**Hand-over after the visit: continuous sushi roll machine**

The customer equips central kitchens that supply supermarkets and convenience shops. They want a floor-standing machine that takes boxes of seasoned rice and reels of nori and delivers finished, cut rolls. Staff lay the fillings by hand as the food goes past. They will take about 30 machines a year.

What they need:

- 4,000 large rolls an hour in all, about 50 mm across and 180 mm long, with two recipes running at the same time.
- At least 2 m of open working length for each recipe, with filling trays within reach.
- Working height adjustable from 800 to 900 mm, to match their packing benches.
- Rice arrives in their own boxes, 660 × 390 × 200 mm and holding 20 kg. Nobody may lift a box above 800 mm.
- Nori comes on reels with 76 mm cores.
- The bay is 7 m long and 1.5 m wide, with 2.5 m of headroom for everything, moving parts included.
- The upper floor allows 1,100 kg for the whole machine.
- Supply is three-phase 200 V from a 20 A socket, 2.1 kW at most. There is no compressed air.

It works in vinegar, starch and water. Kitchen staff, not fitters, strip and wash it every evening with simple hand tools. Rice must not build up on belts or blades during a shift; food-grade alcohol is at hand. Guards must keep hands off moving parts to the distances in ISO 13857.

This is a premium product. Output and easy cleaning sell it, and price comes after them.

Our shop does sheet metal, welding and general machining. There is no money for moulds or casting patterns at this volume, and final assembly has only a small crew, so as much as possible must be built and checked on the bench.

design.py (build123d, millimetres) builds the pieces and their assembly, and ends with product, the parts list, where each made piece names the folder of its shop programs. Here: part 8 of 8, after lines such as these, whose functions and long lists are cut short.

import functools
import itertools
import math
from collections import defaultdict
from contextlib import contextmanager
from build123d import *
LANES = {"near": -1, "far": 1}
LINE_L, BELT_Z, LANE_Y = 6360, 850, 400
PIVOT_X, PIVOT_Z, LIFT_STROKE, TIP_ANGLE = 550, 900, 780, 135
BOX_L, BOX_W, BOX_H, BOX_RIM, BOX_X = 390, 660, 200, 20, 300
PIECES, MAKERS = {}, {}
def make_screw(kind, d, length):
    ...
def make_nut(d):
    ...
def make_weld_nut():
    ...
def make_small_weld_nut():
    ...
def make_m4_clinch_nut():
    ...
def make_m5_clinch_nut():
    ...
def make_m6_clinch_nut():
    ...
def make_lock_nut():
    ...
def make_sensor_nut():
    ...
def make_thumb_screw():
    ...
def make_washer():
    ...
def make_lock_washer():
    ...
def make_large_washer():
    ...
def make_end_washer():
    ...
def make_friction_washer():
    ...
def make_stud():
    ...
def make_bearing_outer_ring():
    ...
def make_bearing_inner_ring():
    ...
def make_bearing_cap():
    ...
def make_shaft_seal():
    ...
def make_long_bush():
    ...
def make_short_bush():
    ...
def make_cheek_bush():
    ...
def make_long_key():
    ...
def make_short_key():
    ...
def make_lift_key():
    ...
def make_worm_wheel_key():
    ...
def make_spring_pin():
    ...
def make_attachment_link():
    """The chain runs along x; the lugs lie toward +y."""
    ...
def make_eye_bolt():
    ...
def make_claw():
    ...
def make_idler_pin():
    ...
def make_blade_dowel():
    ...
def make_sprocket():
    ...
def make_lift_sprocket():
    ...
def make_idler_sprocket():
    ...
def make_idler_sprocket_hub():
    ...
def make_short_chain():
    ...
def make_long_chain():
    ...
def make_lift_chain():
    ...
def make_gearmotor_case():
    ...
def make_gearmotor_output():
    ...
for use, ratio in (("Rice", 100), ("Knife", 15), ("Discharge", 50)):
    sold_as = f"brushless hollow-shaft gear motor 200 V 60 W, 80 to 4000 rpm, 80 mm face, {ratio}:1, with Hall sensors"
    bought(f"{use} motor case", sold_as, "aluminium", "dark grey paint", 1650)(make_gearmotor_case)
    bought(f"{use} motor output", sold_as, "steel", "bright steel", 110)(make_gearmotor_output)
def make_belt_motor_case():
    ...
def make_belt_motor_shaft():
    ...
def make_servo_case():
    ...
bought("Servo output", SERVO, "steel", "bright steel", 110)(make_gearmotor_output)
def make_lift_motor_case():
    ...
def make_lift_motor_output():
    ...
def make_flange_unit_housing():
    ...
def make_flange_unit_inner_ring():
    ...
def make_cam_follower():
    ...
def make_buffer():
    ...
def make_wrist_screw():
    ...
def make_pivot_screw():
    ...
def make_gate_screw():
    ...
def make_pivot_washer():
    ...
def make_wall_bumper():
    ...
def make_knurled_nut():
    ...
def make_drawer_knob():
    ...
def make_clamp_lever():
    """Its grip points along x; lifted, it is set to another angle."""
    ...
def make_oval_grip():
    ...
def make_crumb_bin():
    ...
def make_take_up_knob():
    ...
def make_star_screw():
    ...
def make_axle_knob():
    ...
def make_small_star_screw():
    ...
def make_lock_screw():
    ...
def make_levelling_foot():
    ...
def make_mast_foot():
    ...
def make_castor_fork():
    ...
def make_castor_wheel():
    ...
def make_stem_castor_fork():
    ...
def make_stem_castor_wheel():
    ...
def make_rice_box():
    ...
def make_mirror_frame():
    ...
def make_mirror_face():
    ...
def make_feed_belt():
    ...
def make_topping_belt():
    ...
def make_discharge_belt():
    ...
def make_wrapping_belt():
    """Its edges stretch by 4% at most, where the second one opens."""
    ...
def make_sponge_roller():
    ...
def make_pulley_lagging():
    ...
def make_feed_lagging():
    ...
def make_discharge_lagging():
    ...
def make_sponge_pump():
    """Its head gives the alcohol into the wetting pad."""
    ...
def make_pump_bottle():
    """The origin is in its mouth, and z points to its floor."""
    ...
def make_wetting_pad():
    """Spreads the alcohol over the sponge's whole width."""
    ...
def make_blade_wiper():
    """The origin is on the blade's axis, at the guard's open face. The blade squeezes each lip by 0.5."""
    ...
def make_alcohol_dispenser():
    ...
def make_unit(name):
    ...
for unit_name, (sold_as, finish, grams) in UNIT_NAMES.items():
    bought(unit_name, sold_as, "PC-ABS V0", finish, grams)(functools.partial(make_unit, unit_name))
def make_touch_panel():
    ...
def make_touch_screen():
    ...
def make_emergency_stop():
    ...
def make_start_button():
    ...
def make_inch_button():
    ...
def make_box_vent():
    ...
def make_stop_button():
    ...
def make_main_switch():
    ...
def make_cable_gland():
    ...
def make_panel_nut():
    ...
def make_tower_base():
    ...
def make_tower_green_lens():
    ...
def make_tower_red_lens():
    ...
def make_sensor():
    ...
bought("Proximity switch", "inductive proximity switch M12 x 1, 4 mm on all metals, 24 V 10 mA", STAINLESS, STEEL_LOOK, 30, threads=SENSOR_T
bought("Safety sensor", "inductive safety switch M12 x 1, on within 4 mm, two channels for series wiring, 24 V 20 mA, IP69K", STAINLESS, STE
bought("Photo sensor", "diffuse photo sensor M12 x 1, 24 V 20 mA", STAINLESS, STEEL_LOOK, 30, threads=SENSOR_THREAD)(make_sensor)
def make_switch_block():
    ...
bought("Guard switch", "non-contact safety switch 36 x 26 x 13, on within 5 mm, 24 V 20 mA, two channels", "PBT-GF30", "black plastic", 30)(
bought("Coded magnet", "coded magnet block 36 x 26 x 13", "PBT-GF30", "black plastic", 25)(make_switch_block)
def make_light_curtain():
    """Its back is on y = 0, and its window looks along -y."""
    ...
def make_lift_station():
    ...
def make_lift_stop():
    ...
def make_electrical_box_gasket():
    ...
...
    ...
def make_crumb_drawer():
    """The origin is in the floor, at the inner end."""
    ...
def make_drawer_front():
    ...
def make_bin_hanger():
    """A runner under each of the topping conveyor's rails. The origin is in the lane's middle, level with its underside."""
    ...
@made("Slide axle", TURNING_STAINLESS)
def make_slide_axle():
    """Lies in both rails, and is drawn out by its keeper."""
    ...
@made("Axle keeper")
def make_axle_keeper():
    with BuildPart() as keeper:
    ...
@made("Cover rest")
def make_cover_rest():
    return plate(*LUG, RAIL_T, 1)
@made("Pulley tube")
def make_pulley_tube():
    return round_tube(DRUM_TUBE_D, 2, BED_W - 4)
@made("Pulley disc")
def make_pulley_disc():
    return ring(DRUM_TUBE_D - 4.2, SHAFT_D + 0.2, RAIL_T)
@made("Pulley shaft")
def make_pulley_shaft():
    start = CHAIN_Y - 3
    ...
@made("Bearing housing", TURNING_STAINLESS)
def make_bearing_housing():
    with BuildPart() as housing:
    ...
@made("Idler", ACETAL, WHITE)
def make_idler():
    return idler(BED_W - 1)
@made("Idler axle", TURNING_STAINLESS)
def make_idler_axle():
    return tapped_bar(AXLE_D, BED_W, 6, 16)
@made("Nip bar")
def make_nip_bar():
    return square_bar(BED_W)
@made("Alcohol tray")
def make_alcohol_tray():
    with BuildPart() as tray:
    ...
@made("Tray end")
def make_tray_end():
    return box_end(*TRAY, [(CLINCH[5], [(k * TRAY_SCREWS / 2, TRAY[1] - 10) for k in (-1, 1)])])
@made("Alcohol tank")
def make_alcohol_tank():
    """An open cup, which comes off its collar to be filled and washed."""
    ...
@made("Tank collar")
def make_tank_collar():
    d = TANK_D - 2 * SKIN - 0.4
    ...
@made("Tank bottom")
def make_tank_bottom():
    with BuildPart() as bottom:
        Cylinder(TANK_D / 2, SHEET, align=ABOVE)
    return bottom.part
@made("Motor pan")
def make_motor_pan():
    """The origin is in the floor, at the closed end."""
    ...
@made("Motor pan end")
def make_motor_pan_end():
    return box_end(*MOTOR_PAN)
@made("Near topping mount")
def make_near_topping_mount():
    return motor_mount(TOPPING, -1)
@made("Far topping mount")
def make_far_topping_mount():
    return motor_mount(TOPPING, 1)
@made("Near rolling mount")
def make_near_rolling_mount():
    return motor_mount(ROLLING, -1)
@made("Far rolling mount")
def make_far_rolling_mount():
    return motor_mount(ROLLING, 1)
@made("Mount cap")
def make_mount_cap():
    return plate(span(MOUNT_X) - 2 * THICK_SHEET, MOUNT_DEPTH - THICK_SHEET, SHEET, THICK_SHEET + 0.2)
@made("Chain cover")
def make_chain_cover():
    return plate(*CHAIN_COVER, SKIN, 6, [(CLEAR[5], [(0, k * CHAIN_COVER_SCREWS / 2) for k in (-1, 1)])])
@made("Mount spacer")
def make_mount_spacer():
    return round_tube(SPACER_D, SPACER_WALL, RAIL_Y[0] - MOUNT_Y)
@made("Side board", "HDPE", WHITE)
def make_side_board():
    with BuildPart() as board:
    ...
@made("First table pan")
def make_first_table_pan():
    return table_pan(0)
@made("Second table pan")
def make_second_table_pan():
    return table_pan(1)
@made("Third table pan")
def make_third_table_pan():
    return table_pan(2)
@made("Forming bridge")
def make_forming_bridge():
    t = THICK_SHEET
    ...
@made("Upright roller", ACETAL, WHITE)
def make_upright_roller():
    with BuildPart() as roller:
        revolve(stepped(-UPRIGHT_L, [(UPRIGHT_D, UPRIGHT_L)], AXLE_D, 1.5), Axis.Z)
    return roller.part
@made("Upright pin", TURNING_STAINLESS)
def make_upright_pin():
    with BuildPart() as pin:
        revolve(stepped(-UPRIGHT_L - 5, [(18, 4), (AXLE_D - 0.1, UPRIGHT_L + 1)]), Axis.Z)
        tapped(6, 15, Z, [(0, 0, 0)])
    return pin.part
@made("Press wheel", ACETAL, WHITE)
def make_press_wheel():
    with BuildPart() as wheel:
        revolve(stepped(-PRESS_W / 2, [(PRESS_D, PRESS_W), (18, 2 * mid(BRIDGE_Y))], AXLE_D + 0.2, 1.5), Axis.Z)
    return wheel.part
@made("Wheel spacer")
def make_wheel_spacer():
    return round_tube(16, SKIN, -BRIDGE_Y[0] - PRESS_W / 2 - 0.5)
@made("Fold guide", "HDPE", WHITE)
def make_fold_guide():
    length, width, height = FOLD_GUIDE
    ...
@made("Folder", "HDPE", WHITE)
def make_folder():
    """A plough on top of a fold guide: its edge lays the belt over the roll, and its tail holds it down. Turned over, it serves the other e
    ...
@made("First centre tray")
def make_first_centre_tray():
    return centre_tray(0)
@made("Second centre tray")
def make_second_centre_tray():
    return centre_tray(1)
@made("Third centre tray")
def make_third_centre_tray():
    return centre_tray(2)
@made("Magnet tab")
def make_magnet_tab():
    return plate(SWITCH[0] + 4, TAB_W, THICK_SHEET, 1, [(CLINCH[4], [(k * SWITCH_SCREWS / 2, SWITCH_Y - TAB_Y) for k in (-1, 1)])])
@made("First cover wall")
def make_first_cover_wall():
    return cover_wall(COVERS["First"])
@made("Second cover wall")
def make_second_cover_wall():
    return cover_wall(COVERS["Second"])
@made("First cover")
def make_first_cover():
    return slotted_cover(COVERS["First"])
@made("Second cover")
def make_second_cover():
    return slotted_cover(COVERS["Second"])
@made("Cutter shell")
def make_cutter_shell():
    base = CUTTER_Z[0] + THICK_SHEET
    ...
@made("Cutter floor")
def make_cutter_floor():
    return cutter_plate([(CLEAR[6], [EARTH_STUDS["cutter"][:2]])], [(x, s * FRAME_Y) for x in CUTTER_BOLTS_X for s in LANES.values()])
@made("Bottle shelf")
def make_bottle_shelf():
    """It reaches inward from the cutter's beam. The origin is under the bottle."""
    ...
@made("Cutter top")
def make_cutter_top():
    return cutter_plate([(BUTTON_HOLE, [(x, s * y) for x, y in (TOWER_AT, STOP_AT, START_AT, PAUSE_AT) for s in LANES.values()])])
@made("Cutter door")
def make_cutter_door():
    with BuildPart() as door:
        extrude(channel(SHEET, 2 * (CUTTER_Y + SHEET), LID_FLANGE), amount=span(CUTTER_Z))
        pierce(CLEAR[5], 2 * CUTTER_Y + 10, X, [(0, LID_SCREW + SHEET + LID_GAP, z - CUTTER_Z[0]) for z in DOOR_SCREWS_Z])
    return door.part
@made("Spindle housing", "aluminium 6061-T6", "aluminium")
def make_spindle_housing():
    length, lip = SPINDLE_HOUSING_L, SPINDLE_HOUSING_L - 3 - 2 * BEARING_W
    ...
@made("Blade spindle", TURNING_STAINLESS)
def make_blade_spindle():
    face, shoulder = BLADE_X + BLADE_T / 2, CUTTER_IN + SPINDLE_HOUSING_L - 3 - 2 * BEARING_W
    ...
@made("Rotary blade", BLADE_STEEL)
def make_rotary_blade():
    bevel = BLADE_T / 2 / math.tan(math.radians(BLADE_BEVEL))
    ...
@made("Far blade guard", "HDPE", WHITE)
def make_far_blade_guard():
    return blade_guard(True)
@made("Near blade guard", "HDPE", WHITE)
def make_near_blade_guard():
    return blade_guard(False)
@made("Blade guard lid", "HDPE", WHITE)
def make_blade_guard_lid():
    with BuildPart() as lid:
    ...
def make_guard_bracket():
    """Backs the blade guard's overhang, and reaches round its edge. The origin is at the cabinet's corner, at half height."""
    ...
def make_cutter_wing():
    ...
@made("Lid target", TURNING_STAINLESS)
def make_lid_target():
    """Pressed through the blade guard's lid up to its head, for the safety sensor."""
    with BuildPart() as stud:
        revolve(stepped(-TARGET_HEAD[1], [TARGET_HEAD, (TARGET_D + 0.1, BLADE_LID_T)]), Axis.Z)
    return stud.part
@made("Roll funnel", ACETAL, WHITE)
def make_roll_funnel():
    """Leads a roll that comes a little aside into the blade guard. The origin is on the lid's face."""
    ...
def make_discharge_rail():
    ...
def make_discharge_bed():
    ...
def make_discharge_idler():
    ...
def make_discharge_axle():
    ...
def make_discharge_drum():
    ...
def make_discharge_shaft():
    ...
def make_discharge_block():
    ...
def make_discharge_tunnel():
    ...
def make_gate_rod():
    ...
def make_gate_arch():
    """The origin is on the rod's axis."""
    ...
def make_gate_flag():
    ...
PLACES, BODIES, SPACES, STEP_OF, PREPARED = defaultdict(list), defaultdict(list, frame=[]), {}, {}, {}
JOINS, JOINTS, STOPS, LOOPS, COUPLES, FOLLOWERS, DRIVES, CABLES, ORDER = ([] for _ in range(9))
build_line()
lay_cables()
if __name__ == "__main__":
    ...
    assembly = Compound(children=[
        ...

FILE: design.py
        *[place * make_discharge_rail() for place in PLACES["Discharge rail"]],  # Discharge rail
        *[place * make_discharge_bed() for place in PLACES["Discharge bed"]],  # Discharge bed
        *[place * make_discharge_idler() for place in PLACES["Discharge idler"]],  # Discharge idler
        *[place * make_discharge_axle() for place in PLACES["Discharge axle"]],  # Discharge axle
        *[place * make_discharge_drum() for place in PLACES["Discharge drum"]],  # Discharge drum
        *[place * make_discharge_shaft() for place in PLACES["Discharge shaft"]],  # Discharge shaft
        *[place * make_discharge_block() for place in PLACES["Discharge block"]],  # Discharge block
        *[place * make_discharge_tunnel() for place in PLACES["Discharge tunnel"]],  # Discharge tunnel
        *[place * make_gate_rod() for place in PLACES["Gate rod"]],  # Gate rod
        *[place * make_gate_arch() for place in PLACES["Gate arch"]],  # Gate arch
        *[place * make_gate_flag() for place in PLACES["Gate flag"]],  # Gate flag
        *[place * make_weld_nut() for place in PLACES["Weld nut"]],  # Weld nut
        *[place * make_small_weld_nut() for place in PLACES["Small weld nut"]],  # Small weld nut
        *[place * make_m4_clinch_nut() for place in PLACES["M4 clinch nut"]],  # M4 clinch nut
        *[place * make_m5_clinch_nut() for place in PLACES["M5 clinch nut"]],  # M5 clinch nut
        *[place * make_m6_clinch_nut() for place in PLACES["M6 clinch nut"]],  # M6 clinch nut
        *[place * make_lock_nut() for place in PLACES["Lock nut"]],  # Lock nut
        *[place * make_sensor_nut() for place in PLACES["Sensor nut"]],  # Sensor nut
        *[place * make_thumb_screw() for place in PLACES["Thumb screw"]],  # Thumb screw
        *[place * make_washer() for place in PLACES["Washer"]],  # Washer
        *[place * make_lock_washer() for place in PLACES["Lock washer"]],  # Lock washer
        *[place * make_large_washer() for place in PLACES["Large washer"]],  # Large washer
        *[place * make_end_washer() for place in PLACES["End washer"]],  # End washer
        *[place * make_friction_washer() for place in PLACES["Friction washer"]],  # Friction washer
        *[place * make_stud() for place in PLACES["Stud"]],  # Stud
        *[place * make_bearing_outer_ring() for place in PLACES["Bearing outer ring"]],  # Bearing outer ring
        *[place * make_bearing_inner_ring() for place in PLACES["Bearing inner ring"]],  # Bearing inner ring
        *[place * make_bearing_cap() for place in PLACES["Bearing cap"]],  # Bearing cap
        *[place * make_shaft_seal() for place in PLACES["Shaft seal"]],  # Shaft seal
        *[place * make_long_bush() for place in PLACES["Long bush"]],  # Long bush
        *[place * make_short_bush() for place in PLACES["Short bush"]],  # Short bush
        *[place * make_cheek_bush() for place in PLACES["Cheek bush"]],  # Cheek bush
        *[place * make_long_key() for place in PLACES["Long key"]],  # Long key
        *[place * make_short_key() for place in PLACES["Short key"]],  # Short key
        *[place * make_lift_key() for place in PLACES["Lift key"]],  # Lift key
        *[place * make_worm_wheel_key() for place in PLACES["Worm wheel key"]],  # Worm wheel key
        *[place * make_spring_pin() for place in PLACES["Spring pin"]],  # Spring pin
        *[place * make_attachment_link() for place in PLACES["Attachment link"]],  # Attachment link
        *[place * make_eye_bolt() for place in PLACES["Eye bolt"]],  # Eye bolt
        *[place * make_claw() for place in PLACES["Claw"]],  # Claw
        *[place * make_idler_pin() for place in PLACES["Idler pin"]],  # Idler pin
        *[place * make_blade_dowel() for place in PLACES["Blade dowel"]],  # Blade dowel
        *[place * make_sprocket() for place in PLACES["Sprocket"]],  # Sprocket
        *[place * make_lift_sprocket() for place in PLACES["Lift sprocket"]],  # Lift sprocket
        *[place * make_idler_sprocket() for place in PLACES["Idler sprocket"]],  # Idler sprocket
        *[place * make_idler_sprocket_hub() for place in PLACES["Idler sprocket hub"]],  # Idler sprocket hub
        *[place * make_short_chain() for place in PLACES["Short chain"]],  # Short chain
        *[place * make_long_chain() for place in PLACES["Long chain"]],  # Long chain
        *[place * make_lift_chain() for place in PLACES["Lift chain"]],  # Lift chain
        *[place * make_gearmotor_case() for place in PLACES["Rice motor case"]],  # Rice motor case
        *[place * make_gearmotor_output() for place in PLACES["Rice motor output"]],  # Rice motor output
        *[place * make_gearmotor_case() for place in PLACES["Knife motor case"]],  # Knife motor case
        *[place * make_gearmotor_output() for place in PLACES["Knife motor output"]],  # Knife motor output
        *[place * make_gearmotor_case() for place in PLACES["Discharge motor case"]],  # Discharge motor case
        *[place * make_gearmotor_output() for place in PLACES["Discharge motor output"]],  # Discharge motor output
        *[place * make_belt_motor_case() for place in PLACES["Belt motor case"]],  # Belt motor case
        *[place * make_belt_motor_shaft() for place in PLACES["Belt motor shaft"]],  # Belt motor shaft
        *[place * make_servo_case() for place in PLACES["Servo case"]],  # Servo case
        *[place * make_gearmotor_output() for place in PLACES["Servo output"]],  # Servo output
        *[place * make_lift_motor_case() for place in PLACES["Lift motor case"]],  # Lift motor case
        *[place * make_lift_motor_output() for place in PLACES["Lift motor output"]],  # Lift motor output
        *[place * make_flange_unit_housing() for place in PLACES["Flange unit housing"]],  # Flange unit housing
        *[place * make_flange_unit_inner_ring() for place in PLACES["Flange unit inner ring"]],  # Flange unit inner ring
        *[place * make_cam_follower() for place in PLACES["Cam follower"]],  # Cam follower
        *[place * make_buffer() for place in PLACES["Buffer"]],  # Buffer
        *[place * make_wrist_screw() for place in PLACES["Wrist screw"]],  # Wrist screw
        *[place * make_pivot_screw() for place in PLACES["Pivot screw"]],  # Pivot screw
        *[place * make_gate_screw() for place in PLACES["Gate screw"]],  # Gate screw
        *[place * make_pivot_washer() for place in PLACES["Pivot washer"]],  # Pivot washer
        *[place * make_wall_bumper() for place in PLACES["Wall bumper"]],  # Wall bumper
        *[place * make_take_up_knob() for place in PLACES["Take-up knob"]],  # Take-up knob
        *[place * make_star_screw() for place in PLACES["Star screw"]],  # Star screw
        *[place * make_axle_knob() for place in PLACES["Axle knob"]],  # Axle knob
        *[place * make_small_star_screw() for place in PLACES["Small star screw"]],  # Small star screw
        *[place * make_lock_screw() for place in PLACES["Lock screw"]],  # Lock screw
        *[place * make_levelling_foot() for place in PLACES["Levelling foot"]],  # Levelling foot
        *[place * make_mast_foot() for place in PLACES["Mast foot"]],  # Mast foot
        *[place * make_castor_fork() for place in PLACES["Castor fork"]],  # Castor fork
        *[place * make_castor_wheel() for place in PLACES["Castor wheel"]],  # Castor wheel
        *[place * make_stem_castor_fork() for place in PLACES["Stem castor fork"]],  # Stem castor fork
        *[place * make_stem_castor_wheel() for place in PLACES["Stem castor wheel"]],  # Stem castor wheel
        *[place * make_rice_box() for place in PLACES["Rice box"]],  # Rice box
        *[place * make_mirror_frame() for place in PLACES["Mirror frame"]],  # Mirror frame
        *[place * make_mirror_face() for place in PLACES["Mirror face"]],  # Mirror face
        *[place * make_feed_belt() for place in PLACES["Feed belt"]],  # Feed belt
        *[place * make_topping_belt() for place in PLACES["Topping belt"]],  # Topping belt
        *[place * make_discharge_belt() for place in PLACES["Discharge belt"]],  # Discharge belt
        *[place * make_wrapping_belt() for place in PLACES["Wrapping belt"]],  # Wrapping belt
        *[place * make_sponge_roller() for place in PLACES["Sponge roller"]],  # Sponge roller
        *[place * make_pulley_lagging() for place in PLACES["Pulley lagging"]],  # Pulley lagging
        *[place * make_feed_lagging() for place in PLACES["Feed lagging"]],  # Feed lagging
        *[place * make_discharge_lagging() for place in PLACES["Discharge lagging"]],  # Discharge lagging
        *[place * make_sponge_pump() for place in PLACES["Sponge pump"]],  # Sponge pump
        *[place * make_wetting_pad() for place in PLACES["Wetting pad"]],  # Wetting pad
        *[place * make_blade_wiper() for place in PLACES["Blade wiper"]],  # Blade wiper
        *[place * make_alcohol_dispenser() for place in PLACES["Alcohol dispenser"]],  # Alcohol dispenser
        *[place * make_unit("Inverter") for place in PLACES["Inverter"]],  # Inverter
        *[place * make_unit("PLC") for place in PLACES["PLC"]],  # PLC
        *[place * make_unit("Power supply") for place in PLACES["Power supply"]],  # Power supply
        *[place * make_unit("Safety relay") for place in PLACES["Safety relay"]],  # Safety relay
        *[place * make_unit("Contactor") for place in PLACES["Contactor"]],  # Contactor
        *[place * make_unit("Fuse block") for place in PLACES["Fuse block"]],  # Fuse block
        *[place * make_unit("Line filter") for place in PLACES["Line filter"]],  # Line filter
        *[place * make_unit("Breaker") for place in PLACES["Breaker"]],  # Breaker
        *[place * make_unit("Motor driver") for place in PLACES["Motor driver"]],  # Motor driver
        *[place * make_unit("Servo amplifier") for place in PLACES["Servo amplifier"]],  # Servo amplifier
        *[place * make_unit("Remote IO") for place in PLACES["Remote IO"]],  # Remote IO
        *[place * make_touch_panel() for place in PLACES["Touch panel"]],  # Touch panel
        *[place * make_touch_screen() for place in PLACES["Touch screen"]],  # Touch screen
        *[place * make_emergency_stop() for place in PLACES["Emergency stop"]],  # Emergency stop
        *[place * make_start_button() for place in PLACES["Start button"]],  # Start button
        *[place * make_stop_button() for place in PLACES["Stop button"]],  # Stop button
        *[place * make_main_switch() for place in PLACES["Main switch"]],  # Main switch
        *[place * make_cable_gland() for place in PLACES["Cable gland"]],  # Cable gland
        *[place * make_panel_nut() for place in PLACES["Panel nut"]],  # Panel nut
        *[place * make_tower_base() for place in PLACES["Tower base"]],  # Tower base
        *[place * make_tower_green_lens() for place in PLACES["Tower green lens"]],  # Tower green lens
        *[place * make_tower_red_lens() for place in PLACES["Tower red lens"]],  # Tower red lens
        *[place * make_sensor() for place in PLACES["Proximity switch"]],  # Proximity switch
        *[place * make_sensor() for place in PLACES["Safety sensor"]],  # Safety sensor
        *[place * make_sensor() for place in PLACES["Photo sensor"]],  # Photo sensor
        *[place * make_switch_block() for place in PLACES["Guard switch"]],  # Guard switch
        *[place * make_switch_block() for place in PLACES["Coded magnet"]],  # Coded magnet
        *[place * make_light_curtain() for place in PLACES["Light curtain"]],  # Light curtain
        *[place * make_lift_station() for place in PLACES["Lift station"]],  # Lift station
        *[place * make_lift_stop() for place in PLACES["Lift stop"]],  # Lift stop
        *[place * make_electrical_box_gasket() for place in PLACES["Electrical box gasket"]],  # Electrical box gasket
        *[place * make_panel_gasket() for place in PLACES["Panel gasket"]],  # Panel gasket
        *[place * make_driver_box_gasket() for place in PLACES["Driver box gasket"]],  # Driver box gasket
        *[place * make_cutter_door_gasket() for place in PLACES["Cutter door gasket"]],  # Cutter door gasket
        *[place * make_upper_hatch_gasket() for place in PLACES["Upper hatch gasket"]],  # Upper hatch gasket
        *[place * make_lower_hatch_gasket() for place in PLACES["Lower hatch gasket"]],  # Lower hatch gasket
        *[place * make_front_box_gasket() for place in PLACES["Front box gasket"]],  # Front box gasket
        *[place * make_port_edging() for place in PLACES["Port edging"]],  # Port edging
        *[place * make_grommet() for place in PLACES["Grommet"]],  # Grommet
        *[place * make_twin_grommet() for place in PLACES["Twin grommet"]],  # Twin grommet
        *[place * make_thick_grommet() for place in PLACES["Thick grommet"]],  # Thick grommet
        *[place * make_triple_grommet() for place in PLACES["Triple grommet"]],  # Triple grommet
        *[place * make_thick_triple_grommet() for place in PLACES["Thick triple grommet"]],  # Thick triple grommet
        *[place * make_trunk_grommet() for place in PLACES["Trunk grommet"]],  # Trunk grommet
        *[place * make_thick_trunk_grommet() for place in PLACES["Thick trunk grommet"]],  # Thick trunk grommet
        *[place * make_three_way_grommet() for place in PLACES["Three-way grommet"]],  # Three-way grommet
        *[place * make_four_way_grommet() for place in PLACES["Four-way grommet"]],  # Four-way grommet
        *[place * make_six_way_grommet() for place in PLACES["Six-way grommet"]],  # Six-way grommet
        *[place * make_small_grommet() for place in PLACES["Small grommet"]],  # Small grommet
        *[place * make_post_grommet() for place in PLACES["Post grommet"]],  # Post grommet
        *[place * make_filter_fan() for place in PLACES["Filter fan"]],  # Filter fan
        *[place * make_outlet_filter() for place in PLACES["Outlet filter"]],  # Outlet filter
        *[place * make_mains_plug() for place in PLACES["Mains plug"]],  # Mains plug
        *[place * make_earth_lug() for place in PLACES["Earth lug"]],  # Earth lug
        *[place * make_board_standoff() for place in PLACES["Board standoff"]],  # Board standoff
        *[place * make_bin_hanger() for place in PLACES["Bin hanger"]],  # Bin hanger
        *[place * make_box_vent() for place in PLACES["Box vent"]],  # Box vent
        *[place * make_clamp_lever() for place in PLACES["Clamp lever"]],  # Clamp lever
        *[place * make_claw_plate() for place in PLACES["Claw plate"]],  # Claw plate
        *[place * make_cover_spacer() for place in PLACES["Cover spacer"]],  # Cover spacer
        *[place * make_crumb_bin() for place in PLACES["Crumb bin"]],  # Crumb bin
        *[place * make_crumb_drawer() for place in PLACES["Crumb drawer"]],  # Crumb drawer
        *[place * make_cutter_wing() for place in PLACES["Cutter wing"]],  # Cutter wing
        *[place * make_drawer_front() for place in PLACES["Drawer front"]],  # Drawer front
        *[place * make_drawer_knob() for place in PLACES["Drawer knob"]],  # Drawer knob
        *[place * make_feed_scraper() for place in PLACES["Feed scraper"]],  # Feed scraper
        *[place * make_guard_bracket() for place in PLACES["Guard bracket"]],  # Guard bracket
        *[place * make_oval_grip() for place in PLACES["Oval grip"]],  # Oval grip
        *[place * make_inch_button() for place in PLACES["Inch button"]],  # Inch button
        *[place * make_knurled_nut() for place in PLACES["Knurled nut"]],  # Knurled nut
        *[place * make_mirror_stem() for place in PLACES["Mirror stem"]],  # Mirror stem
        *[place * make_reel_spider() for place in PLACES["Reel spider"]],  # Reel spider
        *[place * make_spill_lip() for place in PLACES["Spill lip"]],  # Spill lip
        *[place * make_take_up_cover() for place in PLACES["Take-up cover"]],  # Take-up cover
        *[place * make_mirror_clamp() for place in PLACES["Mirror clamp"]],  # Mirror clamp
        *[place * make_pump_bottle() for place in PLACES["Pump bottle"]],  # Pump bottle
        *[place * make_screw("Button screw", 5, 10) for place in PLACES["Button screw M5x10"]],  # Button screw M5x10
        *[place * make_screw("Button screw", 5, 16) for place in PLACES["Button screw M5x16"]],  # Button screw M5x16
        *[place * make_screw("Button screw", 6, 16) for place in PLACES["Button screw M6x16"]],  # Button screw M6x16
        *[place * make_screw("Button screw", 8, 25) for place in PLACES["Button screw M8x25"]],  # Button screw M8x25
        *[place * make_screw("Cap screw", 10, 25) for place in PLACES["Cap screw M10x25"]],  # Cap screw M10x25
        *[place * make_screw("Cap screw", 3, 10) for place in PLACES["Cap screw M3x10"]],  # Cap screw M3x10
        *[place * make_screw("Cap screw", 4, 10) for place in PLACES["Cap screw M4x10"]],  # Cap screw M4x10
        *[place * make_screw("Cap screw", 4, 16) for place in PLACES["Cap screw M4x16"]],  # Cap screw M4x16
        *[place * make_screw("Cap screw", 5, 20) for place in PLACES["Cap screw M5x20"]],  # Cap screw M5x20
        *[place * make_screw("Cap screw", 6, 55) for place in PLACES["Cap screw M6x55"]],  # Cap screw M6x55
        *[place * make_screw("Cap screw", 6, 60) for place in PLACES["Cap screw M6x60"]],  # Cap screw M6x60
        *[place * make_screw("Cap screw", 6, 70) for place in PLACES["Cap screw M6x70"]],  # Cap screw M6x70
        *[place * make_screw("Cap screw", 8, 16) for place in PLACES["Cap screw M8x16"]],  # Cap screw M8x16
        *[place * make_screw("Cap screw", 8, 45) for place in PLACES["Cap screw M8x45"]],  # Cap screw M8x45
        *[place * make_screw("Cap screw", 8, 50) for place in PLACES["Cap screw M8x50"]],  # Cap screw M8x50
        *[place * make_screw("Cap screw", 8, 55) for place in PLACES["Cap screw M8x55"]],  # Cap screw M8x55
        *[place * make_screw("Cap screw", 8, 75) for place in PLACES["Cap screw M8x75"]],  # Cap screw M8x75
        *[place * make_screw("Cap screw", 8, 90) for place in PLACES["Cap screw M8x90"]],  # Cap screw M8x90
        *[place * make_screw("Hex bolt", 10, 45) for place in PLACES["Hex bolt M10x45"]],  # Hex bolt M10x45
        *[place * make_screw("Hex bolt", 5, 30) for place in PLACES["Hex bolt M5x30"]],  # Hex bolt M5x30
        *[place * make_nut(10) for place in PLACES["Nut M10"]],  # Nut M10
        *[place * make_nut(16) for place in PLACES["Nut M16"]],  # Nut M16
        *[place * make_nut(6) for place in PLACES["Nut M6"]],  # Nut M6
        *[place * make_nut(8) for place in PLACES["Nut M8"]],  # Nut M8
        *[place * make_screw("Set screw", 5, 6) for place in PLACES["Set screw M5x6"]],  # Set screw M5x6
    ])

    running = {f"{lane} {name}": turn for lane in LANES for name, turn in (("feed belt", 120), ("front claws", 360), ("upper rollers", 180), ("middle rollers", 270), ("lower rollers", 380),
                                                                          ("knife crank", 360), ("reel", -90), ("topping belt", 380), ("rolling belt", 380), ("blade", 360), ("discharge", 660))}
    product = {
        "name": "Continuous sushi roll machine, two lanes",
        "yearly": 30,

        "pieces": {name: PIECES[name] for name in PLACES},
        "bodies": dict(BODIES),
        "joins": JOINS,
        "joints": JOINTS,
        "stops": STOPS,
        "loops": LOOPS,
        "couples": COUPLES,
        "followers": FOLLOWERS,
        "drives": DRIVES,
        "tools": [{"on": "Cradle pan-1", "at": [BOX_X, 0, PIVOT_Z - BOX_H / 2], "payload_kg": 20}],
        "carries": [{"on": ["Rice box-1"], "newtons": 200}, {"on": ["Feed bed-1", "Feed bed-2"], "newtons": 300}],  # a full box, and a box tipped onto what is left in the hopper
        # Rails
        #   200 V for the drives, 25 A: behind both contactors, to the fuse block. Its ways: the inverter (4 A), two banks of six drivers (6.3 A each, 1.5 mm2),
        #     the two outer trunks (4 A each) and the middle trunk (6.3 A).
        #   24 V, 5 A: the power supply, on a 2 A way ahead of the contactors. It feeds PLC, panels, both safety relays, light curtain, fan, sensors and lamps,
        #     and by an 8 mm cable of its own the remote module in the cutter, with its towers and pumps.
        #   Fieldbus: from the PLC to the inverter and along the twelve drivers, and by a 6 mm cable beside each trunk to the driver boxes and the cutter.
        # Loads
        #   Lift motor and its brake, 2 A: inverter, 2.5 A, by the 8 mm cable through the far side panel.
        #   Feed, claw, roller and knife motors with their Hall sensors, 0.6 A, 1.8 A peak: a driver each in the electrical box, 3 A peak, by 6 mm cables.
        #   Topping and rolling motors, 0.9 A, 2.7 A peak: a driver each in the lane's driver box, fed by an outer trunk, by 6 mm cables.
        #   Blade servos with encoder and brake, 1.5 A, 5 A peak: an amplifier each in the cutter, fed by the middle trunk, by 8 mm cables.
        #   Discharge motors, 0.6 A: a driver each in the cutter, by 6 mm cables.
        #   Lift limits, lift buttons, rice level, nori end, knife home, feed index, inch buttons, beacon and touch panels: the PLC, by 4 and 6 mm cables.
        #   Blade home, cutter buttons, towers, the six alcohol pumps, and the switches of four covers, two blade guard lids and two gates: the remote module in the cutter, by 4 mm cables.
        #   Five stop buttons, those eight switches, both outer cheeks and the hopper: eight loops of two channels each, which the interlock board puts in series into the first safety relay.
        #     The board's fused 24 V feeds the switches of the cheeks and the hopper, in two more cores of their cables.
        #     The relay drops both contactors and watches their mirror contacts; the second contact of either panel's start button resets it.
        #   Light curtain: the second safety relay, by 4 mm cables. It takes the inverter's torque off, and the lift's brake falls in.
        #   Fan, 0.2 A: the power supply. Its 55 m3/h keep the box's 180 W within 10 K of the room.
        "cables": CABLES,
        "order": ORDER,
        "show": [{"move": {"lift": LIFT_STROKE}, "seconds": 1.5},
                 *({"move": {"lift": lift, **{name: k * turn for name, turn in running.items()}}, "seconds": 1.5, "steady": True} for k, lift in enumerate((LIFT_STROKE, 0, 0), 1))],
        "spec": {"size": [LINE_L, None, None], "grams": 830000, "volts": 200, "watts": 2100},
    }
